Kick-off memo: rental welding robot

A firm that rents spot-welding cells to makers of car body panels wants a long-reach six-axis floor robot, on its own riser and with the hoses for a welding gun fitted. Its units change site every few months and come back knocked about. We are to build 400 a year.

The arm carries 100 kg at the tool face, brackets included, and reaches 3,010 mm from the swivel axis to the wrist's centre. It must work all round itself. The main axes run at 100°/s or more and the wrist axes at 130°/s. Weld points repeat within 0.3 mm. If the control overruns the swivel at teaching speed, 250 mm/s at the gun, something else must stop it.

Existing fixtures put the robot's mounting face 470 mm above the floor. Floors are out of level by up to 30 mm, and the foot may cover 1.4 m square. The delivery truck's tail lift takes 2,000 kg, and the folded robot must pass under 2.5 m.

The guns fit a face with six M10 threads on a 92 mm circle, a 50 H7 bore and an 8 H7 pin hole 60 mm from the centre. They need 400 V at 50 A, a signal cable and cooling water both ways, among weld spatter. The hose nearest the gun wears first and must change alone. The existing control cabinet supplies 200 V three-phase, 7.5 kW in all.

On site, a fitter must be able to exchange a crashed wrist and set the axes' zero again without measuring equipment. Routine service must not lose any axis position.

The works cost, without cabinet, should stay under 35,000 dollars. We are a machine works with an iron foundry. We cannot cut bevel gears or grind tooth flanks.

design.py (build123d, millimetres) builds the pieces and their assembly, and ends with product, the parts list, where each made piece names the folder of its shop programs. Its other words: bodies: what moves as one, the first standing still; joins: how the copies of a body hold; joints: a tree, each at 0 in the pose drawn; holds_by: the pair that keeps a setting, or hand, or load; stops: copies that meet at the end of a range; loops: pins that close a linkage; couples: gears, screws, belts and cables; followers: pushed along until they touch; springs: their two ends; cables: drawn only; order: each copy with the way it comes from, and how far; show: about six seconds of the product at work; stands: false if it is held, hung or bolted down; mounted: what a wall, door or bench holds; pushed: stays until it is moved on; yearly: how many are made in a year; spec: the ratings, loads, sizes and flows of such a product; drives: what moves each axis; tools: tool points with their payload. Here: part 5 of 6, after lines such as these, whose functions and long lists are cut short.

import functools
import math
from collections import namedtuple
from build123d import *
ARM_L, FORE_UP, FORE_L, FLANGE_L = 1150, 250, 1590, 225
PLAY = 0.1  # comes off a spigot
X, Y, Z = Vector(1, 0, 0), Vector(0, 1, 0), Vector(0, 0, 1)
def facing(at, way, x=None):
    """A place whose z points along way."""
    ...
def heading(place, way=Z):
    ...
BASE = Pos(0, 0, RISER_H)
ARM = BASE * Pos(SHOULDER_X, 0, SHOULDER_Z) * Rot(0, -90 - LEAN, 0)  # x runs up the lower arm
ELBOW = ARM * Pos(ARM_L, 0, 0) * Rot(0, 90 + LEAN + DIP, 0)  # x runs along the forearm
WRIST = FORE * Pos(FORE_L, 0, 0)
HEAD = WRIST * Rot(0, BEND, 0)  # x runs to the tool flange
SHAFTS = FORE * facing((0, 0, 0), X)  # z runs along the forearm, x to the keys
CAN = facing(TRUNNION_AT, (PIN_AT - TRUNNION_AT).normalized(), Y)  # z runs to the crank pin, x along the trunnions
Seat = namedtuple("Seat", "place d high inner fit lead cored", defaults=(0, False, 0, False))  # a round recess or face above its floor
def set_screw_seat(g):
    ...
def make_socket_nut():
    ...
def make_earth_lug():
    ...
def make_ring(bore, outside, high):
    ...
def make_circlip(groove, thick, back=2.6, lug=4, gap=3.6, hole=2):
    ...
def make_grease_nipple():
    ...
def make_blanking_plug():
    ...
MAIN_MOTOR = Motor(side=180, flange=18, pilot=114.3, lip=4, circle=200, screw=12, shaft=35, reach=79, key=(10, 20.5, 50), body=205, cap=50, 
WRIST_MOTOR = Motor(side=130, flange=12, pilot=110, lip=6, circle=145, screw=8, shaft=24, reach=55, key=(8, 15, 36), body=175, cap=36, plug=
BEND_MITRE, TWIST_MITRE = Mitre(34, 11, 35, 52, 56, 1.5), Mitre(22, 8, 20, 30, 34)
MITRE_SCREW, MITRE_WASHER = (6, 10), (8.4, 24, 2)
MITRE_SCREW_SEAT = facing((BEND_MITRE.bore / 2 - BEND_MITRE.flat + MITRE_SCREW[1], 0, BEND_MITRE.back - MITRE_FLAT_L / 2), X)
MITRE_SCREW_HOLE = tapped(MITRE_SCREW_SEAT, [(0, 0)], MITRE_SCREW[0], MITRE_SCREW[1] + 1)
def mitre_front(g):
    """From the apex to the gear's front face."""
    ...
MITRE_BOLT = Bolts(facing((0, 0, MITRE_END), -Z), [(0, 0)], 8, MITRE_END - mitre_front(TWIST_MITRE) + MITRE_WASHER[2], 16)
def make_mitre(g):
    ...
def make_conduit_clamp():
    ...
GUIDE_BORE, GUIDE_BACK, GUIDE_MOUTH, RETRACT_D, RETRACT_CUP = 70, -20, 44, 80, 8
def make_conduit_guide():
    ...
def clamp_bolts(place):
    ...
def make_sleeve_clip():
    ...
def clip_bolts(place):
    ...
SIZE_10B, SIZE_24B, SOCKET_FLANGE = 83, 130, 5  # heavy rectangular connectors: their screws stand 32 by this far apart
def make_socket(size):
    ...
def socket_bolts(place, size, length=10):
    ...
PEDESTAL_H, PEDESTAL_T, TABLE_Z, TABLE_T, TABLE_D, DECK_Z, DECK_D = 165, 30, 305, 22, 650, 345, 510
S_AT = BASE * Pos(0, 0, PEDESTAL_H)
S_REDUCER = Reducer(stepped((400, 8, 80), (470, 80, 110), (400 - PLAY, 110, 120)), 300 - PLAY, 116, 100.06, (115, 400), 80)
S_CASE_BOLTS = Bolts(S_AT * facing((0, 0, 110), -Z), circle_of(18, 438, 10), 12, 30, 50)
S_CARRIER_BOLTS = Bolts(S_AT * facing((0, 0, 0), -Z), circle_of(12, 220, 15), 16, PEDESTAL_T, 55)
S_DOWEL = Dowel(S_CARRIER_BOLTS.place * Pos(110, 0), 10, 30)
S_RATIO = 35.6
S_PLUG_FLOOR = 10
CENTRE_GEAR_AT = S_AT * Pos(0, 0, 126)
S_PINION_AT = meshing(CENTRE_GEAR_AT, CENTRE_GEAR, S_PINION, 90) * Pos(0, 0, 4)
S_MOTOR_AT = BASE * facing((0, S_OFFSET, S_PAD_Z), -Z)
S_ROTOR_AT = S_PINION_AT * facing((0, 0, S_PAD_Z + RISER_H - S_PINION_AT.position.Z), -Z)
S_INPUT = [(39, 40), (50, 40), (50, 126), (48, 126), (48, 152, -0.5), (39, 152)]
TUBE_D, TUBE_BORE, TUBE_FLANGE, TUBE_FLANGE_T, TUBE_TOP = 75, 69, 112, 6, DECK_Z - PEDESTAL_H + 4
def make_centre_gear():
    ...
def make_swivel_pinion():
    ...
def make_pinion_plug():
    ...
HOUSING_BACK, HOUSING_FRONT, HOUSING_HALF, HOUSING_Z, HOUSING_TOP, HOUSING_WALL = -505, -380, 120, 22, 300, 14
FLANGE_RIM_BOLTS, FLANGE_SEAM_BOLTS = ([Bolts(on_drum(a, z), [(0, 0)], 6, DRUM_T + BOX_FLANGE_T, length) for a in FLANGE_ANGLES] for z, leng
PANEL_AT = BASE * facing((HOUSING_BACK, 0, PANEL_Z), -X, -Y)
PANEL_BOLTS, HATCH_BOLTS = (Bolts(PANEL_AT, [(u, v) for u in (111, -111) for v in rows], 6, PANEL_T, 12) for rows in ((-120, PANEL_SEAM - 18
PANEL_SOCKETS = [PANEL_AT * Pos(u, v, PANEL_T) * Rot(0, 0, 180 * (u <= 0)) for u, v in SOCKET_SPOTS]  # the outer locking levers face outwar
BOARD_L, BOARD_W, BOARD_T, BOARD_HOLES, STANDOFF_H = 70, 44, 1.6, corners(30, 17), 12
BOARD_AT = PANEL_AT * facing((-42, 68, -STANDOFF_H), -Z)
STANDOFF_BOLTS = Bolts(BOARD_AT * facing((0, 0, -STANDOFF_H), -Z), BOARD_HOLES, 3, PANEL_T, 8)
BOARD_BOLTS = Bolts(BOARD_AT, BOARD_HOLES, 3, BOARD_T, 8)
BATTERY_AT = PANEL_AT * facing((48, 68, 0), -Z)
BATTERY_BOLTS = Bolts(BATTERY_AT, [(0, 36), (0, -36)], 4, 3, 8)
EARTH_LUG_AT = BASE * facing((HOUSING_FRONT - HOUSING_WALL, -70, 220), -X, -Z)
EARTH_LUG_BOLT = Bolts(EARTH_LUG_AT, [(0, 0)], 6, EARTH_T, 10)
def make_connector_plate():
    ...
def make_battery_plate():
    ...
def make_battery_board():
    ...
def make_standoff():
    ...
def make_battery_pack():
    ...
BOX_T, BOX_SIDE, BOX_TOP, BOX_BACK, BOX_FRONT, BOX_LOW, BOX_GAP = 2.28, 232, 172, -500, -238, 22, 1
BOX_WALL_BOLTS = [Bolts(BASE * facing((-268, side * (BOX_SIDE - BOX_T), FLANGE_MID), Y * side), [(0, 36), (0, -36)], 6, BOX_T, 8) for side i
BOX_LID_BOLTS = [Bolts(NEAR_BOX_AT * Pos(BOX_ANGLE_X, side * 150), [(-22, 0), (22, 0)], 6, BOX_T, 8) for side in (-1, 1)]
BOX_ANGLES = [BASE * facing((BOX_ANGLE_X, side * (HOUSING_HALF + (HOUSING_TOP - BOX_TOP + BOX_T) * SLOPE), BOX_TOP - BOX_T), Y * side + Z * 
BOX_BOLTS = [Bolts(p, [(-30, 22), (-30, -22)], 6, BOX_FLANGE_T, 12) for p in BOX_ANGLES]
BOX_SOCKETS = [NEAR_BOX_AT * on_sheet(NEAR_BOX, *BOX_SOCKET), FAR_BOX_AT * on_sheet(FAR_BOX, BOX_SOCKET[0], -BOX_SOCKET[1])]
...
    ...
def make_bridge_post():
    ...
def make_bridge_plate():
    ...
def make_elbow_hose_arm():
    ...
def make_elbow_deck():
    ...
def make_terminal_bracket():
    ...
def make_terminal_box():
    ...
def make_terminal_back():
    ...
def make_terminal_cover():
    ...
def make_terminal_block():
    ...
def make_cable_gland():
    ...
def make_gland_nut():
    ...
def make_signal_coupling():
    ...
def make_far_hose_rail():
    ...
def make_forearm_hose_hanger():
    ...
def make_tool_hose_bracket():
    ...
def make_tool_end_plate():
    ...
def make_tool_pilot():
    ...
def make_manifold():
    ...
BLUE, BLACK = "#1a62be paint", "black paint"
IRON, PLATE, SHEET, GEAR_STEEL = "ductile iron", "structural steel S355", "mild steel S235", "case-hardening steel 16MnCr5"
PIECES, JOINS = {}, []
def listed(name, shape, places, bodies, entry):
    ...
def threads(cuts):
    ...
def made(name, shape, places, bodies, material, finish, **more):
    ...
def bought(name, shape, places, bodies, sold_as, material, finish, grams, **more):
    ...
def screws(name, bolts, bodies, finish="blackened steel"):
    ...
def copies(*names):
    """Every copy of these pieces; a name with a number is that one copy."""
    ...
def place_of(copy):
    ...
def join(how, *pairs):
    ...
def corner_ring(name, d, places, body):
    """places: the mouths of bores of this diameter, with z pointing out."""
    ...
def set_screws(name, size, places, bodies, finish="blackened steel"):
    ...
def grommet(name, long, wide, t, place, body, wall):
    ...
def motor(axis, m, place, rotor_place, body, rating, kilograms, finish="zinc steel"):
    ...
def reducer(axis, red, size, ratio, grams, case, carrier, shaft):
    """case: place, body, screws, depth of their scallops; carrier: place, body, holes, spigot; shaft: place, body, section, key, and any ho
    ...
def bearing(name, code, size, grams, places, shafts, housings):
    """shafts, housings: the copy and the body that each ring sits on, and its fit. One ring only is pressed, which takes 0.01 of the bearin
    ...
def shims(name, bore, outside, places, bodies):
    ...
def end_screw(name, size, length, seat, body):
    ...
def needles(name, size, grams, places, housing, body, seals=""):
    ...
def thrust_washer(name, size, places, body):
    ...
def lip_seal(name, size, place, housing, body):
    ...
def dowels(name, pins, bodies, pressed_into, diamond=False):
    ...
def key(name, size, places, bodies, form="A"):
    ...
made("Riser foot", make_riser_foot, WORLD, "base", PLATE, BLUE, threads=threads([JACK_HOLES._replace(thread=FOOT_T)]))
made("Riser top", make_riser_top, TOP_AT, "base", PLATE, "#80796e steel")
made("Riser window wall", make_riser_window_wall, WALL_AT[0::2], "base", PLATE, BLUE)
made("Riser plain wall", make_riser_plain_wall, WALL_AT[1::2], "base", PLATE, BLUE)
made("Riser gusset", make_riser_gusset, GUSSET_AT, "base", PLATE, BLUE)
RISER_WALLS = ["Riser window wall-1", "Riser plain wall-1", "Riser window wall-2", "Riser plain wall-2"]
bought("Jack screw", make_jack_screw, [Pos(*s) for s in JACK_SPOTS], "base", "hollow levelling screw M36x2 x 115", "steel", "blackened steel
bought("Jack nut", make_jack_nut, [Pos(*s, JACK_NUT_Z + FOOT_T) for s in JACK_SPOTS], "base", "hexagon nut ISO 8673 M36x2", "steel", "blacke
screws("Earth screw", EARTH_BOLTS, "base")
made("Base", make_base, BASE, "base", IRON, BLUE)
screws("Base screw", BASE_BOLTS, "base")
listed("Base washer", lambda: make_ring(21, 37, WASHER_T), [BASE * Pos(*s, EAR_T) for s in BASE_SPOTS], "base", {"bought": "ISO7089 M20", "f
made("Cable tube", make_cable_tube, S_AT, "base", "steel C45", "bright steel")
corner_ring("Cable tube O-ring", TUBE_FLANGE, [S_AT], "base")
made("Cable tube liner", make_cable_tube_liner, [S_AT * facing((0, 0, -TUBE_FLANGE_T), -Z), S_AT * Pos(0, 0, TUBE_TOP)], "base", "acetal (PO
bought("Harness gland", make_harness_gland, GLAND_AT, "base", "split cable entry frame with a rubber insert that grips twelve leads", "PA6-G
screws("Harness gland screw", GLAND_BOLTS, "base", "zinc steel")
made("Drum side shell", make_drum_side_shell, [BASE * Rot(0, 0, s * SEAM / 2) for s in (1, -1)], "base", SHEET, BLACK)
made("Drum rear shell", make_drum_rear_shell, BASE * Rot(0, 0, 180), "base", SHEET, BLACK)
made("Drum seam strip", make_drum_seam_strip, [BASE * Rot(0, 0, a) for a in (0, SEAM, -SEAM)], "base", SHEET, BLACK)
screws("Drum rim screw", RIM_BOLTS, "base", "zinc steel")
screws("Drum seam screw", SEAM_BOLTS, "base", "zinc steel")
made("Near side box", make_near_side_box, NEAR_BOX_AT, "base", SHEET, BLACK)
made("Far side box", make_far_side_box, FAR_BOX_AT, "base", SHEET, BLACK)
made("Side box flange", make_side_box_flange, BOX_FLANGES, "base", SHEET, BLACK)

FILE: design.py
screws("Flange rim screw", FLANGE_RIM_BOLTS, "base", "zinc steel")
screws("Flange seam screw", FLANGE_SEAM_BOLTS, "base", "zinc steel")
made("Side box angle", make_side_box_angle, BOX_ANGLES, "base", SHEET, BLACK)
screws("Side box angle screw", BOX_BOLTS, "base", "zinc steel")
screws("Side box screw", BOX_WALL_BOLTS + BOX_LID_BOLTS, "base", "zinc steel")
made("Connector plate", make_connector_plate, PANEL_AT, "base", SHEET, "zinc steel")
screws("Connector plate screw", PANEL_BOLTS, "base", "zinc steel")
made("Battery plate", make_battery_plate, PANEL_AT, "base", SHEET, "zinc steel")
screws("Battery plate screw", HATCH_BOLTS, "base", "zinc steel")
for name, size, place, insert in (("Signal socket", SIZE_24B, PANEL_SOCKETS[0], "24 B, 64 contacts 250 V 10 A"), ("Power socket", SIZE_24B, PANEL_SOCKETS[2], "24 B, 6 contacts 100 A and 6 of 16 A, 690 V, with earth"),
                                  ("Arm power socket", SIZE_24B, PANEL_SOCKETS[1], "24 B, modules of 3 contacts 100 A and 12 of 40 A, 690 V, with earth"),
                                  ("Welding socket", SIZE_10B, BOX_SOCKETS[0], "10 B, modules of 2 contacts 70 A, 1000 V, with earth, and 12 of 10 A"), ("Water socket", SIZE_10B, BOX_SOCKETS[1], "10 B, two self-closing water couplings, 10 bar")):
    bought(name, functools.partial(make_socket, size), place, "base", f"heavy rectangular connector, keyed bulkhead housing size {insert}", "aluminium", "grey paint", 3 * size)
screws("Panel socket screw", [socket_bolts(p, SIZE_24B) for p in PANEL_SOCKETS], "base", "zinc steel")
screws("Box socket screw", BOX_SOCKET_BOLTS, "base", "zinc steel")
listed("Box socket nut", make_socket_nut, [b.place * facing((*s, -BOX_T), -Z) for b in BOX_SOCKET_BOLTS for s in b.spots], "base", {"bought": "ISO4032 M4", "finish": "zinc steel"})
bought("Earth lug", make_earth_lug, EARTH_LUG_AT, "base", "bare ring terminal 10 mm2, M6", "copper, tinned", "tin", 3.6)
screws("Earth lug screw", EARTH_LUG_BOLT, "base", "zinc steel")
made("Battery board", make_battery_board, BOARD_AT, "base", "FR4", "green plastic")
bought("Board standoff", make_standoff, [BOARD_AT * Pos(*s) for s in BOARD_HOLES], "base", f"hexagon standoff M3 x {STANDOFF_H}, tapped through", "brass", "brass", 2, threads=[{"male": False, "d": 3, "pitch": 0.5, "from": [0, 0, 0], "to": [0, 0, -STANDOFF_H]}])
screws("Board screw", [BOARD_BOLTS, STANDOFF_BOLTS], "base", "zinc steel")
bought("Battery pack", make_battery_pack, BATTERY_AT, "base", "lithium thionyl chloride battery pack 3.6 V 6 Ah, three AA cells in a holder, with PTC fuse, diode protection, lead and plug", "plastic", "black plastic", 80)
screws("Battery screw", BATTERY_BOLTS, "base", "zinc steel")
bought("Overrun switch", make_overrun_switch, SWITCHES, "base", "inductive safety switch 24 V, M12 x 1, 4 mm range, two outputs that open on metal", "steel", "bright steel", 35, threads=[{"male": True, "d": SWITCH_D, "pitch": 1, "from": [0, 0, 12 - SWITCH_L], "to": [0, 0, 0]}])
bought("Switch nut", make_switch_nut, [p * facing((0, 0, -SWITCH_UP - HOUSING_WALL), -Z) for p in SWITCHES], "base", "thin lock nut M12 x 1", "brass", "nickel", 4, threads=[{"male": False, "d": SWITCH_D, "pitch": 1, "from": [0, 0, 0], "to": [0, 0, SWITCH_NUT_H]}])
made("Stop lever", make_stop_lever, LEVER_AT, "stop lever", SHEET, "#b9a566 zinc steel")
bought("Stop buffer", lambda: make_ring(*BUFFER), BUFFERS, "base", "urethane tube spring 25 x 10.5 x 20, 90 Shore A", "polyurethane rubber", "#c8902a rubber", 10)
join("press", *[(c, "Base-1") for c in copies("Stop buffer")])
bought("Lever pivot", make_lever_pivot, PIVOT_AT * Pos(0, 0, -PIVOT_SUNK), "base", f"shoulder screw ISO 7379, {PIVOT_D} x {PIVOT_L}, M{PIVOT_THREAD}, 12.9", "steel", "blackened steel", 350, threads=[{"male": True, "d": PIVOT_THREAD, "pitch": 2.5, "from": [0, 0, -PIVOT_THREAD_L], "to": [0, 0, 0]}])
thrust_washer("Lever washer", (26, 44, LEVER_WASHER_T), PIVOT_AT, "base")
bought("Lever friction washer", lambda: make_ring(PIVOT_D, 36, 3.5), LEVER_AT * Pos(0, 0, LEVER_T), "base", "rubber washer 25 x 36 x 3.5, NBR", "rubber NBR", "black rubber", 2)  # squeezed, so that the lever stays where the dog leaves it
bought("Chain end", make_chain_end, CHAIN_ENDS, ["base", "turret"], "end piece with strain relief, for a circular cable chain 44 wide", "PA6-GF30", "black plastic", 70)
screws("Chain end screw", CHAIN_BOLTS, ["base", "turret"], "zinc steel")
made("Chain shelf", make_chain_shelf, SHELF_AT, "base", SHEET, "zinc steel")
bought("Shelf post", make_shelf_post, POST_BOLTS.seats(), "base", f"hexagon standoff M6 x {POST_L}, male and female", "steel", "zinc steel", 115,
       threads=[{"male": True, "d": 6, "pitch": 1, "from": [0, 0, 0], "to": [0, 0, -POST_BOLTS.length]}, *threads([SHELF_BOLTS._replace(spots=[(0, 0)]).tapped(POST_BOLTS.place)])])
screws("Shelf screw", SHELF_BOLTS, "base", "zinc steel")
# swivel
made("Turret", make_turret, BASE, "turret", IRON, BLUE)
reducer("Swivel", S_REDUCER, 3100, S_RATIO, (46000, 36000, 2500), (S_AT, "turret", S_CASE_BOLTS, 0), (S_AT, "base", [S_CARRIER_BOLTS.tapped(S_AT), S_DOWEL.hole(S_AT)], 0), (S_AT, "swivel input", S_INPUT, (12, 51, 128, 150)))
screws("Swivel carrier screw", S_CARRIER_BOLTS, "base")
made("Centre gear", make_centre_gear, CENTRE_GEAR_AT, "swivel input", GEAR_STEEL, "bright steel")
made("Swivel pinion", make_swivel_pinion, S_PINION_AT, "swivel rotor", GEAR_STEEL, "bright steel")
motor("Swivel", MAIN_MOTOR, S_MOTOR_AT, S_ROTOR_AT, "turret", "3.7 kW 23.5 N m", 28)
lip_seal("Cable tube seal", (TUBE_D, 95, 10), BASE * facing((0, 0, DECK_Z - 6), -Z), "Turret-1", "turret")
made("Motor guard", make_motor_guard, GUARD_AT, "turret", SHEET, BLACK)
screws("Motor guard screw", GUARD_BOLTS, "turret", "zinc steel")
screws("Dog screw", DOG_SCREW, "turret", "zinc steel")
dowels("Dog pin", [DOG_PIN], "turret", ["Turret"])
made("Pinion plug", make_pinion_plug, S_PINION_AT, "swivel rotor", "steel C45", "bright steel")
end_screw("Swivel pinion screw", 12, 30, S_PINION_AT * facing((0, 0, S_PLUG_FLOOR), -Z), "swivel rotor")
grommet("Table grommet", *HOSE_SLOT, TABLE_T, BASE * HOSE_SLOT_AT, "turret", "Turret-1")
join("press", ("Centre gear-1", "Swivel reducer input-1"))
# shoulder and balancer
made("Lower arm", make_lower_arm, ARM, "lower arm", IRON, BLUE)
reducer("Shoulder", L_REDUCER, 4400, L_RATIO, (24000, 40000, 900), (L_CASE_AT, "turret", L_CASE_BOLTS, 0), (L_AT, "lower arm", [L_DOWEL.hole(L_AT), *[b.tapped(L_AT) for b in L_HUB_BOLTS]], 0), (L_CASE_AT * Rot(0, 0, 90), "shoulder rotor", MAIN_INPUT, MAIN_KEYWAY))
motor("Shoulder", MAIN_MOTOR, L_MOTOR_AT, L_MOTOR_AT, "turret", "4.4 kW 28.4 N m", 30)
screws("Hub screw", [L_HUB_BOLTS[0], U_HUB_BOLTS[0]], "lower arm", BLUE)
screws("Large hub screw", [L_HUB_BOLTS[1], U_HUB_BOLTS[1]], "lower arm", BLUE)
bought("Blanking plug", make_blanking_plug, PLUG_SEATS.seats() + FILLER.seats() + BELL_FILLER.seats() + NOSE_FILLER.seats(), ["lower arm"] * len(PLUG_SEATS.spots) + ["head", "elbow", "head"], "slotted blanking screw M8", "PA6", BLUE, 2, threads=[{"male": True, "d": 8, "pitch": 1.25, "from": [0, 0, 0], "to": [0, 0, -10]}])
made("Balancer housing", make_balancer_housing, CAN, "balancer", IRON, BLUE)
made("Balancer front cover", make_balancer_front_cover, COVER_AT, "balancer", "steel C45", BLUE)
made("Balancer rear cap", make_balancer_rear_cap, CAP_AT, "balancer", "aluminium 6061-T6", BLUE)
bought("Balancer bush", make_balancer_bush, COVER_AT * Pos(0, 0, COVER_T), "balancer", f"flanged bronze bush with graphite plugs, self-lubricating, {ROD_D} x {BUSH_D} x {BUSH_L}", "bronze", "bronze", 500)
made("Balancer piston", make_balancer_piston, PISTON_AT, "balancer rod", "steel C45", "blackened steel")
made("Balancer rod", make_balancer_rod, ROD_AT, "balancer rod", "hardened shaft steel", "chrome")
made("Balancer rod eye", make_balancer_rod_eye, EYE_AT, "balancer rod", PLATE, BLUE)
for k, (name, shape) in enumerate(zip(SPRING_NAMES, (make_outer_spring, make_middle_spring, make_inner_spring))):
    made(name, shape, PISTON_AT * Pos(0, 0, SPRING_SEAT + k * SPRING_STEP), "balancer", "spring steel", "blackened steel")
made("Spring guide", make_spring_guide, COVER_AT * Pos(0, 0, -SPRING_STEP), "balancer", "acetal (POM)", "white plastic")
STUD_L = STUD_IN_EYE + STUD_IN_ROD - 4
bought("Rod stud", lambda: make_ring(0, STUD_D, STUD_L), ROD_AT * Pos(0, 0, STUD_IN_EYE - STUD_L), "balancer rod", f"stud DIN 976 M24 x {STUD_L}, 10.9", "steel", "blackened steel", 170, threads=[{"male": True, "d": STUD_D, "pitch": 3, "from": [0, 0, 0], "to": [0, 0, STUD_L]}])
screws("Piston screw", PISTON_BOLT, "balancer rod")
screws("Front cover screw", COVER_BOLTS, "balancer")
screws("Rear cap screw", CAP_BOLTS, "balancer", BLUE)
made("Trunnion pin", make_trunnion_pin, TRUNNIONS, "turret", GEAR_STEEL, BLUE)
screws("Trunnion screw", TRUNNION_BOLTS, "turret", BLUE)
needles("Trunnion bearing", (TRUNNION_D, 58, 22), 76, [CAN * facing((s * (CAN_BOSS - 22.3), 0, 0), X * s) for s in (-1, 1)], "Balancer housing-1", "balancer", "-RS")  # each seal faces outward
thrust_washer("Trunnion washer", (32, 54, TRUNNION_WASHER_T), [CAN * facing((s * TRUNNION_FLOOR, 0, 0), X * s) for s in (-1, 1)], "balancer")
needles("Rod eye bearing", (PIN_D, EYE_BORE, 18), 37, [EYE_AT * Pos(0, 0, z) for z in (-19, 1)], "Balancer rod eye-1", "balancer rod", "-RS")
made("Crank pin", make_crank_pin, PIN_HEAD_AT, "lower arm", GEAR_STEEL, BLUE)
screws("Crank pin screw", PIN_BOLTS, "lower arm", BLUE)
join("press", ("Balancer bush-1", "Balancer front cover-1"))
join("glue", *[(c, "Balancer housing-1") for c in copies("Trunnion washer")])
# elbow and forearm
made("Elbow casing", make_elbow_casing, ELBOW, "elbow", IRON, BLUE)
reducer("Elbow", U_REDUCER, 3720, U_RATIO, (12000, 30000, 900), (U_CASE_AT, "elbow", U_CASE_BOLTS, 0), (U_AT, "lower arm", [U_DOWEL.hole(U_AT), *[b.tapped(U_AT) for b in U_HUB_BOLTS]], 0), (U_CASE_AT * Rot(0, 0, 90), "elbow rotor", MAIN_INPUT, MAIN_KEYWAY))
motor("Elbow", MAIN_MOTOR, U_MOTOR_AT, U_MOTOR_AT, "elbow", "3.7 kW 23.5 N m", 28)
made("Forearm", make_forearm, SHAFTS, "elbow", "aluminium A356", BLUE)
corner_ring("Forearm O-ring", ROOT_SPIGOT, [ROOT_AT], "elbow")
screws("Forearm screw", ROOT_BOLTS, "elbow", BLUE)
listed("Forearm washer", lambda: make_ring(13, 24, ROOT_WASHER_T), [ROOT_AT * Pos(*s, ROOT_T) for s in ROOT_BOLTS.spots], "elbow", {"bought": "ISO7089 M12", "finish": BLUE})  # 300 HV
screws("Forearm lobe screw", LOBE_BOLTS, "elbow", BLUE)
for axis, shaft, gear, pinion, start, material in (("Roll", make_roll_shaft, make_roll_gear, make_roll_pinion, R_START, PLATE), ("Bend", make_bend_shaft, make_bend_gear, make_bend_pinion, B_START, "steel C45"), ("Twist", make_twist_shaft, make_twist_gear, make_twist_pinion, T_START, "hardened shaft steel")):
    made(f"{axis} shaft", shaft, SHAFTS, f"{axis.lower()} shaft", material, "bright steel")
    made(f"{axis} gear", gear, SHAFTS * Pos(0, 0, start), f"{axis.lower()} shaft", GEAR_STEEL, "bright steel")
    made(f"{axis} pinion", pinion, PINION_AT[axis], f"{axis.lower()} rotor", GEAR_STEEL, "bright steel")
    motor(axis, WRIST_MOTOR, MOTOR_AT[axis], PINION_AT[axis], "elbow", "1.3 kW 8.3 N m", 10)
    set_screws(f"{axis} gear screw", IN_GEAR[:2], SHAFTS * Pos(0, 0, start) * set_screw_seat(WRIST_STAGES[axis][0]), f"{axis.lower()} shaft")
made("Tail pin", make_tail_pin, PINION_AT["Roll"], "roll rotor", GEAR_STEEL, "bright steel")
needles("Tail bearing", (TAIL_D, TAIL_BORE, TAIL_BEARING_W), 12, MOTOR_AT["Roll"] * Pos(0, 0, TAIL_BEARING), "Elbow casing-1", "elbow")
made("Pinion washer", make_pinion_washer, [PINION_AT[axis] * Pos(0, 0, WRIST_STAGES[axis][1].hi) for axis in ("Bend", "Twist")], ["bend rotor", "twist rotor"], "steel C45", "bright steel")
for axis, seat, length in (("Roll", TAIL_FLOOR, 60), ("Bend", B_PINION.hi + PINION_WASHER_T, 40), ("Twist", T_PINION.hi + PINION_WASHER_T, 20)):
    end_screw(f"{axis} pinion screw", 6, length, PINION_AT[axis] * Pos(0, 0, seat), f"{axis.lower()} rotor")
made("Roll shaft collar", make_roll_shaft_collar, [SHAFTS * Pos(0, 0, BOX_FACE + 18), SHAFTS * facing((0, 0, FRONT_BEARING), -Z)], "roll shaft", "steel C45", "bright steel")
made("Seal sleeve", make_seal_sleeve, [SHAFTS * Pos(0, 0, z) for z in (BOX_FACE - SEAL_SLEEVE_L, FRONT_BEARING + 18)], "roll shaft", GEAR_STEEL, "bright steel")
join("glue", *[(c, "Roll shaft-1") for c in copies("Seal sleeve")])  # retaining compound, which also seals their bores
bought("Thrust bearing", lambda: make_ring(20.1, 34.8, THRUST_T), [SHAFTS * Pos(0, 0, z) for z in (B_START - THRUST_T, FORE_L + SPINDLE_NOSE)], "twist shaft", "needle thrust bearing AXK2035 with two washers AS2035, 20 x 35 x 4", "bearing steel 100Cr6", "bright steel", 15)
key("Roll gear key", (8, 7, 22), SHAFTS * keys(R_SHAFT)[0], "roll shaft")
key("Roll input key", (8, 7, 36), SHAFTS * keys(R_SHAFT)[1], "roll shaft")
key("Gear key", (5, 5, 20), SHAFTS * keys(T_SHAFT)[0], "twist shaft")
key("Bend gear key", (5, 3, 14), SHAFTS * keys(B_SHAFT)[0], "bend shaft", "low form")
CROSS_AT, CROSS_BODIES = [FIRST_CROSS_AT, SECOND_CROSS_AT], ["first cross shaft", "second cross shaft"]
key("Twist mitre key", (5, 5, 12), [SPINDLES * TWIST_SPINDLE_CUTS[0].place * Pos(0, 0, -TWIST_SPINDLE_CUTS[0].deep), *[p * keys(CROSS_SHAFT)[0] for p in CROSS_AT], T_INPUT_AT * T_INPUT_KEYWAY.place * Pos(0, 0, -T_INPUT_KEYWAY.deep)],
    ["twist shaft", *CROSS_BODIES, "twist input"])
key("Cross gear key", (5, 5, 16), [p * keys(CROSS_SHAFT)[1] for p in CROSS_AT], CROSS_BODIES)

# Each long tube is located by its rear bearing, whose outer ring is bonded. The front one's outer ring is a push fit, and floats.
bearing("Roll shaft bearing", 6012, (60, 95, 18), 420, [SHAFTS * Pos(0, 0, z) for z in (BOX_FACE, FRONT_BEARING)], [("Roll shaft-1", "roll shaft", "press")] * 2, [("Forearm-1", "elbow", fit) for fit in ("glue", "push")])
lip_seal("Roll shaft seal", (SEAL_D, 95, 10), [SHAFTS * facing((0, 0, BOX_FACE - 1), -Z), SHAFTS * Pos(0, 0, FRONT_BEARING + 21)], "Forearm-1", "elbow")
bearing("Bend shaft bearing", 6807, (35, 47, THIN_BEARING_W), 30, [SHAFTS * Pos(0, 0, z) for z in B_BEARINGS], [("Bend shaft-1", "bend shaft", "press")] * 2, [("Roll shaft-1", "roll shaft", fit) for fit in ("glue", "push")])
lip_seal("Bend shaft seal", (35, 47, THIN_BEARING_W), SHAFTS * Pos(0, 0, B_SEAL), "Roll shaft-1", "roll shaft")
thrust_washer("End washer", END_WASHER, [SHAFTS * Pos(0, 0, B_END), SPINDLES * Pos(0, 0, SPINDLE_TAIL - END_WASHER[2])], "twist shaft")
bought("Twist shaft circlip", lambda: make_circlip(*CIRCLIP), SHAFTS * Pos(0, 0, CIRCLIP_AT), "twist shaft", "shaft circlip DIN 471 20 x 1.2, groove 19 x 1.3", "spring steel", "blackened steel", 1.3)
join("snap", ("Twist shaft circlip-1", "Twist shaft-1"))
made("Neck sleeve", make_neck_sleeve, SPINDLES, "wrist", "steel C45", "bright steel")
screws("Neck sleeve screw", NECK_SLEEVE_BOLTS, "wrist")
corner_ring("Neck O-ring", SLEEVE_FLANGE, [R_AT], "wrist")
made("Bend spindle", make_bend_spindle, SPINDLES, "bend shaft", "alloy steel 42CrMo4", "bright steel")
made("Twist spindle", make_twist_spindle, SPINDLES, "twist shaft", GEAR_STEEL, "bright steel")
bearing("Neck bearing", 6007, (35, NECK_BEARING_D, NECK_BEARING_W), 155, [SPINDLES * Pos(0, 0, z) for z in NECK_BEARINGS], [("Bend spindle-1", "bend shaft", "press")] * 2, [("Neck sleeve-1", "wrist", "push")] * 2)
needles("Twist spindle bearing", (20, 26, 16), 19, [SPINDLES * Pos(0, 0, z) for z in (SPINDLE_NOSE - 16.5, NECK_BEARINGS[1])], "Bend spindle-1", "bend shaft", "-2RS")
made("Bend coupling", make_bend_coupling, SPINDLES, "bend shaft", "alloy steel 42CrMo4", "bright steel")
made("Twist coupling", make_twist_coupling, SPINDLES, "twist shaft", "alloy steel 42CrMo4", "bright steel")
set_screws("Coupling screw", COUPLING_SCREW, [SPINDLES * over_coupling_screw(c, c.spline.d / 2 - c.spline.deep + COUPLING_SCREW[1]) for c in COUPLINGS], ["bend shaft", "twist shaft"])
needles("Twist gear bearing", (20, 26, 12), 14, SHAFTS * Pos(0, 0, B_START), "Bend shaft-1", "bend shaft")
needles("Twist shaft bearing", (20, 26, 16), 19, [SHAFTS * Pos(0, 0, lo) for _, lo, _ in NEEDLE_SEATS[1:]], "Bend shaft-1", "bend shaft", "-2RS")
# wrist
reducer("Roll", R_REDUCER, 830, R_RATIO, (3000, 6000, 700), (R_AT, "elbow", R_CASE_BOLTS, 0), (R_AT, "wrist", [NECK_BOLTS.tapped(R_AT), NECK_DOWEL.hole(R_AT)], 0), (R_AT, "roll shaft", R_INPUT, (-8, 33.3, 40, 92)))
made("Wrist base", make_wrist_base, WRIST, "wrist", IRON, BLUE)
screws("Wrist base screw", NECK_BOLTS, "wrist", BLUE)
screws("Gauge screw", NECK_ZERO_SCREWS, "wrist", "zinc steel")
reducer("Bend", B_REDUCER, 830, B_RATIO, (3600, 5600, 700), (B_CASE_AT, "head", B_CASE_BOLTS, 0), (B_AT, "wrist", [B_CARRIER_BOLTS.clear(B_AT), Seat(facing((0, 0, 2), -Z), 56, 8)], 74 - PLAY), (B_INPUT_AT, "bend input", B_INPUT, (0, 17.5 - BEND_MITRE.flat, -28, B_SHOULDER)))
corner_ring("Bend carrier O-ring", 74, [B_AT], "wrist")
screws("Bend carrier screw", B_CARRIER_BOLTS, "wrist")  # liquid gasket under their heads
made("Wrist head", make_wrist_head, HEAD, "head", IRON, BLUE)
BEND_MITRES, BEND_MITRE_BODIES = [WRIST * facing((0, 0, 0), -X), WRIST * facing((0, 0, 0), -Y, -X)], ["bend shaft", "bend input"]
TWIST_MITRES, TWIST_MITRE_BODIES = [WRIST * facing((0, 0, 0), -X), *CROSS_AT, T_MITRE_AT], ["twist shaft", *CROSS_BODIES, "twist input"]
bought("Bend mitre gear", lambda: make_mitre(BEND_MITRE), BEND_MITRES, BEND_MITRE_BODIES, "mitre gear, module 2, 34 teeth, case hardened, bore 35 with a flat", "steel", "blackened steel", 360, threads=threads([MITRE_SCREW_HOLE._replace(thread=MITRE_SCREW[1])]))
shims("Bend mitre shim", BEND_MITRE.bore, 45, [p * Pos(0, 0, BEND_MITRE.back) for p in BEND_MITRES], BEND_MITRE_BODIES)
set_screws("Bend mitre screw", MITRE_SCREW, [p * MITRE_SCREW_SEAT for p in BEND_MITRES], BEND_MITRE_BODIES)
bought("Twist mitre gear", lambda: make_mitre(TWIST_MITRE), TWIST_MITRES, TWIST_MITRE_BODIES, "mitre gear, module 2, 22 teeth, case hardened, bore 20 with keyway", "steel", "blackened steel", 80)
shims("Twist mitre shim", TWIST_MITRE.bore, 28, [p * Pos(0, 0, TWIST_MITRE.back) for p in TWIST_MITRES], TWIST_MITRE_BODIES)
bought("Twist mitre washer", lambda: make_ring(*MITRE_WASHER), [p * facing((0, 0, mitre_front(TWIST_MITRE)), -Z) for p in TWIST_MITRES], TWIST_MITRE_BODIES, "large washer ISO 7093, M8, 300 HV", "steel", "blackened steel", 6)
screws("Twist mitre screw", [MITRE_BOLT._replace(place=p * MITRE_BOLT.place) for p in TWIST_MITRES], TWIST_MITRE_BODIES)
made("Cross shaft", make_cross_shaft, CROSS_AT, CROSS_BODIES, "alloy steel 42CrMo4", "bright steel")
made("Cross gear", make_cross_gear, [p * Pos(0, 0, CHEEK_FLOOR + 6) for p in CROSS_AT], CROSS_BODIES, GEAR_STEEL, "bright steel")
made("Mitre spacer", make_mitre_spacer, CROSS_AT, CROSS_BODIES, "steel C45", "bright steel")
made("Bearing cartridge", make_bearing_cartridge, CARTRIDGES, "head", "steel C45", "bright steel")
corner_ring("Cartridge O-ring", 50, CARTRIDGES, "head")
screws("Cartridge screw", CARTRIDGE_BOLTS, "head")
bearing("Cross shaft bearing", 6904, (20, 37, 9), 36, [p * Pos(0, 0, z) for p in CARTRIDGES for z in (-CARTRIDGE_L, -3)], [(f"Cross shaft-{k + 1}", CROSS_BODIES[k], "press") for k in (0, 0, 1, 1)], [(f"Bearing cartridge-{k}", "head", "push") for k in (1, 1, 2, 2)])
bearing("Head support bearing", 6910, (50, SUPPORT_D, SUPPORT_W), 130, [CROSS_FRAME * Pos(0, 0, BLOCK_HALF - SUPPORT_W - SUPPORT_SEAL_W)], [("Bearing cartridge-1", "head", "push")], [("Wrist base-1", "wrist", "press")])
lip_seal("Head support seal", (50, SUPPORT_D, SUPPORT_SEAL_W), CROSS_FRAME * facing((0, 0, BLOCK_HALF), -Z), "Wrist base-1", "wrist")
made("Gear cover", make_gear_cover, GEAR_COVER_AT, "head", "aluminium 5052-H32", BLUE)  # it lies on liquid gasket
screws("Gear cover screw", GEAR_COVER_BOLTS, "head", BLUE)
made("Round cover", make_round_cover, ROUND_COVER_AT, "head", "aluminium A356", BLUE)
corner_ring("Round cover O-ring", COVER_BORE, [ROUND_COVER_AT], "head")
screws("Round cover screw", ROUND_COVER_BOLTS, "head", BLUE)
reducer("Twist", T_REDUCER, 490, T_RATIO, (2600, 3200, 160), (T_AT, "head", T_CASE_BOLTS, 32), (T_AT, "flange", [FLANGE_BOLTS.tapped(T_AT), FLANGE_DOWEL.hole(T_AT, True), Seat(facing((0, 0, 5), -Z), 60, 5)], 0), (T_INPUT_AT, "twist input", T_INPUT, None, [T_INPUT_KEYWAY, MITRE_BOLT.tapped(facing((0, 0, T_APEX), -Z))]))
made("Tool flange", make_tool_flange, FLANGE_AT, "flange", "steel C45", "#b9a566 zinc steel")
screws("Tool flange screw", FLANGE_BOLTS, "flange")
join("press", *zip(copies("Cross gear"), copies("Cross shaft")))
dowels("Main dowel", [S_DOWEL, L_DOWEL, U_DOWEL, ROOT_DOWEL], ["base", "lower arm", "lower arm", "elbow"], ["Swivel reducer carrier", "Shoulder reducer carrier", "Elbow reducer carrier", "Elbow casing"], diamond=True)
dowels("Wrist dowel", [NECK_DOWEL, FLANGE_DOWEL], ["wrist", "flange"], ["Roll reducer carrier", "Tool flange"])
GREASED = ["turret"] * 2 + ["elbow"] * 3 + ["wrist"]
set_screws("Grease plug", (6, 6), [*TURRET_PLUGS, *CASING_PLUGS, BELL_PLUG, NECK_PLUG, *HEAD_PLUGS, ROUND_COVER_AT * COVER_PORT, *[p * TRUNNION_PORT for p in TRUNNIONS]], GREASED + ["head"] * 6 + ["turret"] * 2, BLUE)  # with thread sealant
bought("Grease nipple", make_grease_nipple, [*TURRET_NIPPLES, *CASING_NIPPLES, BELL_NIPPLE, NECK_NIPPLE, EYE_AT * EYE_NIPPLE], GREASED + ["balancer rod"], "cone-head grease nipple, M6 x 1, straight", "zinc steel", "zinc steel", 3, threads=[{"male": True, "d": 6, "pitch": 1, "from": [0, 0, -5.5], "to": [0, 0, 0]}])
# hose package
for name, shape, place, body, bolts in (("Turret hose plate", make_turret_hose_plate, HOSE_PLATE_AT, "turret", HOSE_PLATE_BOLTS), ("Turret hose strip", make_turret_hose_strip, HOSE_STRIP_AT, "turret", STRIP_BOLTS), ("Sleeve bracket", make_sleeve_bracket, SLEEVE_BRACKET_AT, "turret", SLEEVE_BOLTS),
                                        ("Lower hose bracket", make_lower_hose_bracket, ARM_BRACKETS_AT, "lower arm", LOWER_BRACKET_BOLTS), ("Upper hose bracket", make_upper_hose_bracket, ARM_BRACKETS_AT, "lower arm", UPPER_BRACKET_BOLTS),
                                        ("Elbow hose arm", make_elbow_hose_arm, ELBOW_ARM_AT, "elbow", ELBOW_ARM_BOLTS), ("Elbow deck", make_elbow_deck, DECK_AT, "elbow", DECK_BOLTS), ("Terminal box", make_terminal_box, TERMINAL_BOX_AT, "elbow", TERMINAL_BOLTS),
                                        ("Terminal cover", make_terminal_cover, TERMINAL_COVER_AT, "elbow", TERMINAL_COVER_BOLTS), ("Far hose rail", make_far_hose_rail, RAIL_AT, "elbow", RAIL_BOLTS), ("Forearm hose hanger", make_forearm_hose_hanger, HANGER_AT, "elbow", HANGER_BOLTS)):
    made(name, shape, place, body, SHEET, BLACK)
    screws(f"{name} screw", bolts, body, "zinc steel")
made("Bridge post", make_bridge_post, LOWER_POSTS + UPPER_POSTS, "lower arm", SHEET, BLACK)
made("Bridge plate", make_bridge_plate, [LOWER_BRIDGE, UPPER_BRIDGE], "lower arm", SHEET, BLACK)
join("weld", *[(post, plate) for k, post in enumerate(copies("Bridge post")) for plate in (("Lower hose bracket-1", "Upper hose bracket-1")[k // 2], f"Bridge plate-{k // 2 + 1}")])  # MAG fillets
made("Terminal bracket", make_terminal_bracket, TERMINAL_AT, "elbow", SHEET, BLACK)
made("Terminal back", make_terminal_back, TERMINAL_BACK_AT, "elbow", SHEET, BLACK)
join("weld", ("Terminal box-1", "Terminal bracket-1"), ("Terminal box-1", "Terminal back-1"))  # MAG fillets
bought("Terminal block", make_terminal_block, TERMINAL_BOX_AT, "elbow", "feed-through terminal block, 3 poles 16 mm2, 76 A 690 V, with its earth pole bonded to its foot", "PA66", "grey plastic", 110)
screws("Terminal block screw", BLOCK_BOLTS, "elbow", "zinc steel")
bought("Cable gland", make_cable_gland, GLANDS, "elbow", "cable gland M25 x 1.5 with strain relief, for 13 to 18 mm", "brass", "nickel", 55, threads=[{"male": True, "d": GLAND_THREAD, "pitch": 1.5, "from": [0, 0, -GLAND_THREAD_L], "to": [0, 0, 0]}])
bought("Gland nut", make_gland_nut, [p * facing((0, 0, -TERMINAL_WALL), -Z) for p in GLANDS], "elbow", "lock nut M25 x 1.5", "brass", "nickel", 10, threads=[{"male": False, "d": GLAND_THREAD, "pitch": 1.5, "from": [0, 0, 0], "to": [0, 0, 4]}])
bought("Signal coupling", make_signal_coupling, COUPLING_AT, "elbow", "round connector M23, 12 contacts 10 A, in a surface housing, with its plug", "zinc", "nickel", 190)
screws("Signal coupling screw", COUPLING_BOLTS, "elbow", "zinc steel")
made("Tool hose bracket", make_tool_hose_bracket, TOOL_AT, "flange", "aluminium A356", BLACK)
listed("Tool hose bracket washer", lambda: make_ring(10.5, 20, TOOL_WASHER_T), [TOOL_AT * Pos(*s, TOOL_FLOOR - TOOL_SUNK) for s in TOOL_SPOTS], "flange", {"bought": "ISO7089 M10", "finish": "blackened steel"})  # 300 HV, on masked seats
screws("Tool hose bracket screw", TOOL_BOLTS, "flange")
made("Tool pilot", make_tool_pilot, TOOL_AT, "flange", "steel C45", "blackened steel")
join("glue", ("Tool pilot-1", "Tool flange-1"))
dowels("Tool dowel", [TOOL_DOWEL, *END_DOWELS], "flange", ["Tool flange"] + ["Tool hose bracket"] * 2)
join("press", ("Tool dowel-1", "Tool hose bracket-1"))
made("Tool end plate", make_tool_end_plate, END_AT, "flange", PLATE, BLACK)
screws("Tool end plate screw", END_BOLTS, "flange")
CLAMPS = [CLAMP_A, CLAMP_B, CLAMP_C, CLAMP_D, CLAMP_E, CLAMP_F, CLAMP_G, CLAMP_J]
CLAMP_BODIES = ["turret"] * 2 + ["lower arm"] * 2 + ["elbow"] * 3 + ["flange"]
GUIDES = [GUIDE_A, GUIDE_B]
bought("Conduit guide", make_conduit_guide, GUIDES, "elbow", "hinged sliding holder with trumpet for 66 mm corrugated conduit; its halves clip shut and clamp a spring's end coil", "PA6", "black plastic", 170)
screws("Conduit guide screw", [clamp_bolts(p) for p in GUIDES], "elbow", "zinc steel")
bought("Retractor spring", make_retractor_spring, GUIDE_A, "elbow", f"compression spring for conduit, wire {RETRACT_WIRE}, {RETRACT_D} outside, {RETRACT_COILS} coils, {RETRACT_FREE} free, 0.4 N/mm", "spring steel", "blackened steel", 350)
bought("Conduit collar", make_conduit_collar, GUIDE_A * on_retractor(RETRACT_L), "elbow", "hinged clip that clamps 66 mm corrugated conduit and a spring's end coil", "PA6", "black plastic", 70)
join("clamp", ("Retractor spring-1", "Conduit guide-1"), ("Retractor spring-1", "Conduit collar-1"))
bought("Conduit clamp", make_conduit_clamp, CLAMPS, CLAMP_BODIES, "hinged conduit holder for 66 mm corrugated conduit", "PA6", "black plastic", 140)
screws("Conduit clamp screw", [clamp_bolts(p) for p in CLAMPS], CLAMP_BODIES, "zinc steel")
CLIPS, CLIP_BODIES = [CLIP_A, CLIP_B, CLIP_C, CLIP_D, MOTOR_CLIP], ["turret", "lower arm", "lower arm", "elbow", "turret"]
bought("Sleeve clip", make_sleeve_clip, CLIPS, CLIP_BODIES, "rubber-lined band clip for a 45 mm bundle, 20 wide, M6", "zinc steel", "black rubber", 35)
screws("Sleeve clip screw", [clip_bolts(p) for p in CLIPS], CLIP_BODIES, "zinc steel")
grommet("Elbow grommet", HARNESS_WINDOW, HARNESS_WINDOW, SIDE_WALL[1] - SIDE_WALL[0], HARNESS_WINDOW_AT, "elbow", "Elbow casing-1")
bought("Water manifold", make_manifold, MANIFOLD_AT, "elbow", "brass manifold block with four G3/8 hose fittings", "brass", "brass", 650)
screws("Manifold screw", MANIFOLD_BOLTS, "elbow", "zinc steel")

def placed(name):
    shape = PIECES[name].shape()
    return [place * shape for place in PIECES[name].places]


if __name__ == "__main__":
    assembly = Compound(children=[
        *placed("Riser foot"),  # Riser foot
        *placed("Riser top"),  # Riser top
        *placed("Riser window wall"),  # Riser window wall
        *placed("Riser plain wall"),  # Riser plain wall
        *placed("Riser gusset"),  # Riser gusset
        *placed("Jack screw"),  # Jack screw
        *placed("Jack nut"),  # Jack nut
        *placed("Earth screw"),  # Earth screw
        *placed("Base"),  # Base
        *placed("Base screw"),  # Base screw
        *placed("Base washer"),  # Base washer
        *placed("Cable tube"),  # Cable tube
        *placed("Cable tube O-ring"),  # Cable tube O-ring
        *placed("Cable tube liner"),  # Cable tube liner
        *placed("Harness gland"),  # Harness gland
        *placed("Harness gland screw"),  # Harness gland screw
        *placed("Drum side shell"),  # Drum side shell
        *placed("Drum rear shell"),  # Drum rear shell
        *placed("Drum seam strip"),  # Drum seam strip
        *placed("Drum rim screw"),  # Drum rim screw
        *placed("Drum seam screw"),  # Drum seam screw
        *placed("Near side box"),  # Near side box
        *placed("Far side box"),  # Far side box
        *placed("Side box flange"),  # Side box flange
        *placed("Flange rim screw"),  # Flange rim screw
        *placed("Flange seam screw"),  # Flange seam screw
        *placed("Side box angle"),  # Side box angle
        *placed("Side box angle screw"),  # Side box angle screw
        *placed("Side box screw"),  # Side box screw
        *placed("Connector plate"),  # Connector plate
        *placed("Connector plate screw"),  # Connector plate screw
        *placed("Battery plate"),  # Battery plate
        *placed("Battery plate screw"),  # Battery plate screw
        *placed("Signal socket"),  # Signal socket
        *placed("Power socket"),  # Power socket
        *placed("Arm power socket"),  # Arm power socket
        *placed("Welding socket"),  # Welding socket
        *placed("Water socket"),  # Water socket
        *placed("Panel socket screw"),  # Panel socket screw
        *placed("Box socket screw"),  # Box socket screw
        *placed("Box socket nut"),  # Box socket nut
        *placed("Earth lug"),  # Earth lug
        *placed("Earth lug screw"),  # Earth lug screw
        *placed("Battery board"),  # Battery board
        *placed("Board standoff"),  # Board standoff
        *placed("Board screw"),  # Board screw
        *placed("Battery pack"),  # Battery pack
        *placed("Battery screw"),  # Battery screw
        *placed("Overrun switch"),  # Overrun switch
        *placed("Switch nut"),  # Switch nut
        *placed("Stop lever"),  # Stop lever
        *placed("Stop buffer"),  # Stop buffer
        *placed("Lever pivot"),  # Lever pivot
        *placed("Lever washer"),  # Lever washer
        *placed("Lever friction washer"),  # Lever friction washer
        *placed("Chain end"),  # Chain end
        *placed("Chain end screw"),  # Chain end screw
        *placed("Chain shelf"),  # Chain shelf
        *placed("Shelf post"),  # Shelf post
        *placed("Shelf screw"),  # Shelf screw
        *placed("Turret"),  # Turret
        *placed("Swivel reducer case"),  # Swivel reducer case
        *placed("Swivel reducer carrier"),  # Swivel reducer carrier
        *placed("Swivel reducer input"),  # Swivel reducer input
        *placed("Swivel reducer O-ring"),  # Swivel reducer O-ring
        *placed("Swivel case screw"),  # Swivel case screw
        *placed("Swivel carrier screw"),  # Swivel carrier screw
        *placed("Centre gear"),  # Centre gear
        *placed("Swivel pinion"),  # Swivel pinion
        *placed("Swivel motor stator"),  # Swivel motor stator
        *placed("Swivel motor rotor"),  # Swivel motor rotor
        *placed("Swivel motor brake"),  # Swivel motor brake
        *placed("Swivel motor encoder"),  # Swivel motor encoder
        *placed("Swivel motor screw"),  # Swivel motor screw
        *placed("Swivel motor O-ring"),  # Swivel motor O-ring
        *placed("Cable tube seal"),  # Cable tube seal
        *placed("Motor guard"),  # Motor guard
        *placed("Motor guard screw"),  # Motor guard screw
        *placed("Dog screw"),  # Dog screw
        *placed("Dog pin"),  # Dog pin
        *placed("Pinion plug"),  # Pinion plug
        *placed("Swivel pinion screw"),  # Swivel pinion screw
        *placed("Table grommet"),  # Table grommet
        *placed("Lower arm"),  # Lower arm
        *placed("Shoulder reducer case"),  # Shoulder reducer case
        *placed("Shoulder reducer carrier"),  # Shoulder reducer carrier
        *placed("Shoulder reducer input"),  # Shoulder reducer input
        *placed("Shoulder reducer O-ring"),  # Shoulder reducer O-ring
        *placed("Shoulder case screw"),  # Shoulder case screw
        *placed("Shoulder motor stator"),  # Shoulder motor stator
        *placed("Shoulder motor rotor"),  # Shoulder motor rotor
        *placed("Shoulder motor brake"),  # Shoulder motor brake
        *placed("Shoulder motor encoder"),  # Shoulder motor encoder
        *placed("Shoulder motor screw"),  # Shoulder motor screw
        *placed("Shoulder motor O-ring"),  # Shoulder motor O-ring
        *placed("Hub screw"),  # Hub screw
        *placed("Large hub screw"),  # Large hub screw
        *placed("Blanking plug"),  # Blanking plug
        *placed("Balancer housing"),  # Balancer housing
        *placed("Balancer front cover"),  # Balancer front cover
        *placed("Balancer rear cap"),  # Balancer rear cap
        *placed("Balancer bush"),  # Balancer bush
        *placed("Balancer piston"),  # Balancer piston
        *placed("Balancer rod"),  # Balancer rod
        *placed("Balancer rod eye"),  # Balancer rod eye
        *placed("Outer spring"),  # Outer spring
        *placed("Middle spring"),  # Middle spring
        *placed("Inner spring"),  # Inner spring
        *placed("Spring guide"),  # Spring guide
        *placed("Rod stud"),  # Rod stud
        *placed("Piston screw"),  # Piston screw
        *placed("Front cover screw"),  # Front cover screw
        *placed("Rear cap screw"),  # Rear cap screw
        *placed("Trunnion pin"),  # Trunnion pin
        *placed("Trunnion screw"),  # Trunnion screw
        *placed("Trunnion bearing"),  # Trunnion bearing
        *placed("Trunnion washer"),  # Trunnion washer
        *placed("Rod eye bearing"),  # Rod eye bearing
        *placed("Crank pin"),  # Crank pin
        *placed("Crank pin screw"),  # Crank pin screw
        *placed("Elbow casing"),  # Elbow casing
        *placed("Elbow reducer case"),  # Elbow reducer case
        *placed("Elbow reducer carrier"),  # Elbow reducer carrier
        *placed("Elbow reducer input"),  # Elbow reducer input
        *placed("Elbow reducer O-ring"),  # Elbow reducer O-ring
        *placed("Elbow case screw"),  # Elbow case screw
        *placed("Elbow motor stator"),  # Elbow motor stator
        *placed("Elbow motor rotor"),  # Elbow motor rotor
        *placed("Elbow motor brake"),  # Elbow motor brake
        *placed("Elbow motor encoder"),  # Elbow motor encoder
        *placed("Elbow motor screw"),  # Elbow motor screw
        *placed("Elbow motor O-ring"),  # Elbow motor O-ring
        *placed("Forearm"),  # Forearm
        *placed("Forearm O-ring"),  # Forearm O-ring
        *placed("Forearm screw"),  # Forearm screw
        *placed("Forearm washer"),  # Forearm washer
        *placed("Forearm lobe screw"),  # Forearm lobe screw
        *placed("Roll shaft"),  # Roll shaft
        *placed("Roll gear"),  # Roll gear
        *placed("Roll pinion"),  # Roll pinion
        *placed("Roll motor stator"),  # Roll motor stator
        *placed("Roll motor rotor"),  # Roll motor rotor
        *placed("Roll motor brake"),  # Roll motor brake
        *placed("Roll motor encoder"),  # Roll motor encoder
        *placed("Roll motor screw"),  # Roll motor screw
        *placed("Roll motor O-ring"),  # Roll motor O-ring
        *placed("Roll gear screw"),  # Roll gear screw
        *placed("Bend shaft"),  # Bend shaft
        *placed("Bend gear"),  # Bend gear
        *placed("Bend pinion"),  # Bend pinion
        *placed("Bend motor stator"),  # Bend motor stator
        *placed("Bend motor rotor"),  # Bend motor rotor
        *placed("Bend motor brake"),  # Bend motor brake
        *placed("Bend motor encoder"),  # Bend motor encoder
        *placed("Bend motor screw"),  # Bend motor screw
        *placed("Bend motor O-ring"),  # Bend motor O-ring
        *placed("Bend gear screw"),  # Bend gear screw
        *placed("Twist shaft"),  # Twist shaft
        *placed("Twist gear"),  # Twist gear
        *placed("Twist pinion"),  # Twist pinion
        *placed("Twist motor stator"),  # Twist motor stator
        *placed("Twist motor rotor"),  # Twist motor rotor
        *placed("Twist motor brake"),  # Twist motor brake
        *placed("Twist motor encoder"),  # Twist motor encoder
        *placed("Twist motor screw"),  # Twist motor screw
        *placed("Twist motor O-ring"),  # Twist motor O-ring
        *placed("Twist gear screw"),  # Twist gear screw
        *placed("Tail pin"),  # Tail pin
        *placed("Tail bearing"),  # Tail bearing
        *placed("Pinion washer"),  # Pinion washer
        *placed("Roll pinion screw"),  # Roll pinion screw
        *placed("Bend pinion screw"),  # Bend pinion screw
        *placed("Twist pinion screw"),  # Twist pinion screw
        *placed("Roll shaft collar"),  # Roll shaft collar
        *placed("Seal sleeve"),  # Seal sleeve
        *placed("Thrust bearing"),  # Thrust bearing
        *placed("Roll gear key"),  # Roll gear key
        *placed("Roll input key"),  # Roll input key
        *placed("Gear key"),  # Gear key
        *placed("Bend gear key"),  # Bend gear key
        *placed("Twist mitre key"),  # Twist mitre key
        *placed("Cross gear key"),  # Cross gear key
        *placed("Roll shaft bearing inner ring"),  # Roll shaft bearing inner ring
        *placed("Roll shaft bearing outer ring"),  # Roll shaft bearing outer ring
        *placed("Roll shaft seal"),  # Roll shaft seal
        *placed("Bend shaft bearing inner ring"),  # Bend shaft bearing inner ring
        *placed("Bend shaft bearing outer ring"),  # Bend shaft bearing outer ring
        *placed("Bend shaft seal"),  # Bend shaft seal
        *placed("End washer"),  # End washer
        *placed("Twist shaft circlip"),  # Twist shaft circlip
        *placed("Neck sleeve"),  # Neck sleeve
        *placed("Neck sleeve screw"),  # Neck sleeve screw
        *placed("Neck O-ring"),  # Neck O-ring
        *placed("Bend spindle"),  # Bend spindle
        *placed("Twist spindle"),  # Twist spindle
        *placed("Neck bearing inner ring"),  # Neck bearing inner ring
        *placed("Neck bearing outer ring"),  # Neck bearing outer ring
        *placed("Twist spindle bearing"),  # Twist spindle bearing
        *placed("Bend coupling"),  # Bend coupling
        *placed("Twist coupling"),  # Twist coupling
        *placed("Coupling screw"),  # Coupling screw
        *placed("Twist gear bearing"),  # Twist gear bearing
        *placed("Twist shaft bearing"),  # Twist shaft bearing
        *placed("Roll reducer case"),  # Roll reducer case
        *placed("Roll reducer carrier"),  # Roll reducer carrier
        *placed("Roll reducer input"),  # Roll reducer input
        *placed("Roll reducer O-ring"),  # Roll reducer O-ring
        *placed("Roll case screw"),  # Roll case screw
        *placed("Wrist base"),  # Wrist base
        *placed("Wrist base screw"),  # Wrist base screw
        *placed("Gauge screw"),  # Gauge screw
        *placed("Bend reducer case"),  # Bend reducer case
        *placed("Bend reducer carrier"),  # Bend reducer carrier
        *placed("Bend reducer input"),  # Bend reducer input
        *placed("Bend reducer O-ring"),  # Bend reducer O-ring
        *placed("Bend case screw"),  # Bend case screw
        *placed("Bend carrier O-ring"),  # Bend carrier O-ring
        *placed("Bend carrier screw"),  # Bend carrier screw
        *placed("Wrist head"),  # Wrist head
        *placed("Bend mitre gear"),  # Bend mitre gear
        *placed("Bend mitre shim"),  # Bend mitre shim
        *placed("Bend mitre screw"),  # Bend mitre screw

        *placed("Twist mitre gear"),  # Twist mitre gear
        *placed("Twist mitre shim"),  # Twist mitre shim
        *placed("Twist mitre washer"),  # Twist mitre washer
        *placed("Twist mitre screw"),  # Twist mitre screw
        *placed("Cross shaft"),  # Cross shaft
        *placed("Cross gear"),  # Cross gear
        *placed("Mitre spacer"),  # Mitre spacer
        *placed("Bearing cartridge"),  # Bearing cartridge
        *placed("Cartridge O-ring"),  # Cartridge O-ring
        *placed("Cartridge screw"),  # Cartridge screw
        *placed("Cross shaft bearing inner ring"),  # Cross shaft bearing inner ring
        *placed("Cross shaft bearing outer ring"),  # Cross shaft bearing outer ring
        *placed("Head support bearing inner ring"),  # Head support bearing inner ring
        *placed("Head support bearing outer ring"),  # Head support bearing outer ring
        *placed("Head support seal"),  # Head support seal
        *placed("Gear cover"),  # Gear cover
        *placed("Gear cover screw"),  # Gear cover screw
        *placed("Round cover"),  # Round cover
        *placed("Round cover O-ring"),  # Round cover O-ring
        *placed("Round cover screw"),  # Round cover screw
        *placed("Twist reducer case"),  # Twist reducer case
        *placed("Twist reducer carrier"),  # Twist reducer carrier
        *placed("Twist reducer input"),  # Twist reducer input
        *placed("Twist reducer O-ring"),  # Twist reducer O-ring
        *placed("Twist case screw"),  # Twist case screw
        *placed("Tool flange"),  # Tool flange
        *placed("Tool flange screw"),  # Tool flange screw
        *placed("Main dowel"),  # Main dowel
        *placed("Wrist dowel"),  # Wrist dowel
        *placed("Grease plug"),  # Grease plug
        *placed("Grease nipple"),  # Grease nipple
        *placed("Turret hose plate"),  # Turret hose plate
        *placed("Turret hose plate screw"),  # Turret hose plate screw
        *placed("Turret hose strip"),  # Turret hose strip
        *placed("Turret hose strip screw"),  # Turret hose strip screw
        *placed("Sleeve bracket"),  # Sleeve bracket
        *placed("Sleeve bracket screw"),  # Sleeve bracket screw
        *placed("Lower hose bracket"),  # Lower hose bracket
        *placed("Lower hose bracket screw"),  # Lower hose bracket screw
        *placed("Upper hose bracket"),  # Upper hose bracket
        *placed("Upper hose bracket screw"),  # Upper hose bracket screw
        *placed("Elbow hose arm"),  # Elbow hose arm
        *placed("Elbow hose arm screw"),  # Elbow hose arm screw
        *placed("Elbow deck"),  # Elbow deck
        *placed("Elbow deck screw"),  # Elbow deck screw
        *placed("Terminal box"),  # Terminal box
        *placed("Terminal box screw"),  # Terminal box screw
        *placed("Terminal cover"),  # Terminal cover
        *placed("Terminal cover screw"),  # Terminal cover screw
        *placed("Far hose rail"),  # Far hose rail
        *placed("Far hose rail screw"),  # Far hose rail screw
        *placed("Forearm hose hanger"),  # Forearm hose hanger
        *placed("Forearm hose hanger screw"),  # Forearm hose hanger screw
        *placed("Bridge post"),  # Bridge post
        *placed("Bridge plate"),  # Bridge plate
        *placed("Terminal bracket"),  # Terminal bracket
        *placed("Terminal back"),  # Terminal back
        *placed("Terminal block"),  # Terminal block
        *placed("Terminal block screw"),  # Terminal block screw
        *placed("Cable gland"),  # Cable gland
        *placed("Gland nut"),  # Gland nut
        *placed("Signal coupling"),  # Signal coupling
        *placed("Signal coupling screw"),  # Signal coupling screw
        *placed("Tool hose bracket"),  # Tool hose bracket
        *placed("Tool hose bracket washer"),  # Tool hose bracket washer
        *placed("Tool hose bracket screw"),  # Tool hose bracket screw
        *placed("Tool pilot"),  # Tool pilot
        *placed("Tool dowel"),  # Tool dowel
        *placed("Tool end plate"),  # Tool end plate
        *placed("Tool end plate screw"),  # Tool end plate screw
        *placed("Conduit guide"),  # Conduit guide
        *placed("Conduit guide screw"),  # Conduit guide screw
        *placed("Retractor spring"),  # Retractor spring
        *placed("Conduit collar"),  # Conduit collar
        *placed("Conduit clamp"),  # Conduit clamp
        *placed("Conduit clamp screw"),  # Conduit clamp screw
        *placed("Sleeve clip"),  # Sleeve clip
        *placed("Sleeve clip screw"),  # Sleeve clip screw
        *placed("Elbow grommet"),  # Elbow grommet
        *placed("Water manifold"),  # Water manifold
        *placed("Manifold screw"),  # Manifold screw
    ])


# ---------------------------------------------------------------- order of assembly
def put(names, way=Z, travel=80):
    return [{"put": copies(*names.split(", ")), "from": way, "travel": travel}]


def drive(*names, travel=90):
    """Screws and other small pieces go in along their own axes."""
    steps = {}
    for copy in copies(*names):
        way = heading(place_of(copy))
        steps.setdefault(tuple(round(v, 4) for v in way), {"put": [], "from": way, "travel": travel})["put"].append(copy)
    return list(steps.values())


def swing_in(name, centre, lift, sideways=0):
    """Screws round a neck come in from the side, and then along their axes."""
    way = heading(centre)
    outward = lambda offset: (offset - way * offset.dot(way) + Y * offset.Y * sideways).normalized()
    return [{"put": [c], "path": [way * lift, outward(place_of(c).position - centre.position) * 400]} for c in copies(name)]


def from_near_side(names, way, lift):
    return [{"put": copies(names), "path": [way * lift, -Y * 400]}]


def group(name, steps, way, travel, path=None):
    return [{"group": name, "steps": steps}, {"put": [f"@{name}"], **({"path": path} if path else {"from": way, "travel": travel})}]


def span(name, first, last):
    return [f"{name}-{k}" for k in range(first, last + 1)]


def rings(name, k=1):
    return f"{name} inner ring-{k}, {name} outer ring-{k}"


def stretch_on(name):
    """A rubber ring is opened by hand and laid in its place."""
    return [{"put": copies(name), "in_place": "opened"}]


def reducer_steps(axis, *pins):
    """A dowel is pressed in on the bench, while an anvil still reaches the carrier's back, so the main bearings take none of the force."""
    return put(f"{axis} reducer case, {axis} reducer carrier, {axis} reducer input") + drive(*pins) + stretch_on(f"{axis} reducer O-ring")


def motor_steps(axis, retainer=None, aside=None):
    back = -heading(place_of(f"{axis} motor stator-1"))
    steps = put(", ".join(f"{axis} motor {part}" for part in ("stator", "rotor", "brake", "encoder"))) + stretch_on(f"{axis} motor O-ring") + (put(f"{axis} pinion", -back, 120) + put(retainer, -back) + drive(f"{axis} pinion screw") if retainer else [])
    return group(f"{axis} motor", steps, back, 130, aside and [back * 90, aside * 400]) + drive(f"{axis} motor screw", travel=430 if aside else 90)


def clamp_steps(*clamps):
    return [step for k in clamps for step in drive(f"Conduit clamp-{k}") + drive(f"Conduit clamp screw-{2 * k - 1}", f"Conduit clamp screw-{2 * k}")]


def guide_steps(k):
    return drive(f"Conduit guide-{k}") + drive(*span("Conduit guide screw", 2 * k - 1, 2 * k))


def bracket_steps(name, way, *clamps):
    return put(name, way, 60) + drive(f"{name} screw") + clamp_steps(*clamps)


def clipped_bracket_steps(name, way, clamp, clip):
    return group(name.lower(), put(name) + drive(f"Sleeve clip-{clip}", travel=8) + drive(f"Sleeve clip screw-{clip}", travel=12), way, 60) + drive(f"{name} screw") + clamp_steps(clamp)


def bridge_steps(name, k):
    """Welded and coated on the bench, and then screwed on the lower arm."""
    welded = put(name) + put(", ".join(span("Bridge post", 2 * k - 1, 2 * k)), -Y) + put(f"Bridge plate-{k}", -Y)
    return group(name.lower(), welded, -Y, 60) + drive(f"{name} screw") + drive(f"Sleeve clip-{k + 1}", travel=4) + drive(f"Sleeve clip screw-{k + 1}") + clamp_steps(k + 2)


def side_box_steps(name, socket, first):
    return group(name.lower(), put(name) + put(socket, -X) + drive(*span("Box socket screw", first, first + 3)) + drive(*span("Box socket nut", first, first + 3), travel=20), -X, 260)


def mitre_steps(k):
    way = -heading(TWIST_MITRES[k - 1])
    return put(f"Twist mitre gear-{k}", way, 30) + put(f"Twist mitre washer-{k}", way, 10) + drive(f"Twist mitre screw-{k}")


def cross_shaft_steps(k):
    return group(f"cross shaft {k}", put(f"Bearing cartridge-{k}") + stretch_on(f"Cartridge O-ring-{k}") + put(rings("Cross shaft bearing", 2 * k - 1), -Y, 30) + put(f"Cross shaft-{k}", Y, 110) + put(rings("Cross shaft bearing", 2 * k), Y, 40)
                 + put(f"Mitre spacer-{k}", -Y, 30) + put(f"Twist mitre shim-{k + 1}", -Y, 30) + drive(f"Twist mitre key-{k + 1}", f"Cross gear key-{k}") + mitre_steps(k + 1) + put(f"Cross gear-{k}", Y), Y, 120)


FORWARD, UPWARD, TO_PIN, TO_TOOL, TO_COVER = heading(ELBOW, X), heading(ELBOW), heading(CAN), heading(HEAD, X), heading(TERMINAL_AT)
RISER_ORDER = (put("Riser foot") + [s for wall in RISER_WALLS for s in put(wall, Z, 30)] + put("Riser gusset", Z, 430) + put("Riser top") + group("jacks", put("Jack screw") + put("Jack nut", -Z, 110), Z, 40) + drive("Earth screw"))
TURRET_ORDER = put("Turret") + drive("Dog screw", "Dog pin") + stretch_on("Table grommet") + put("Cable tube seal", -Z) + group("swivel reducer", reducer_steps("Swivel", "Main dowel-1") + put("Centre gear"), -Z, 120) + drive("Swivel case screw", "Chain end-2") + drive(*span("Chain end screw", 3, 4))
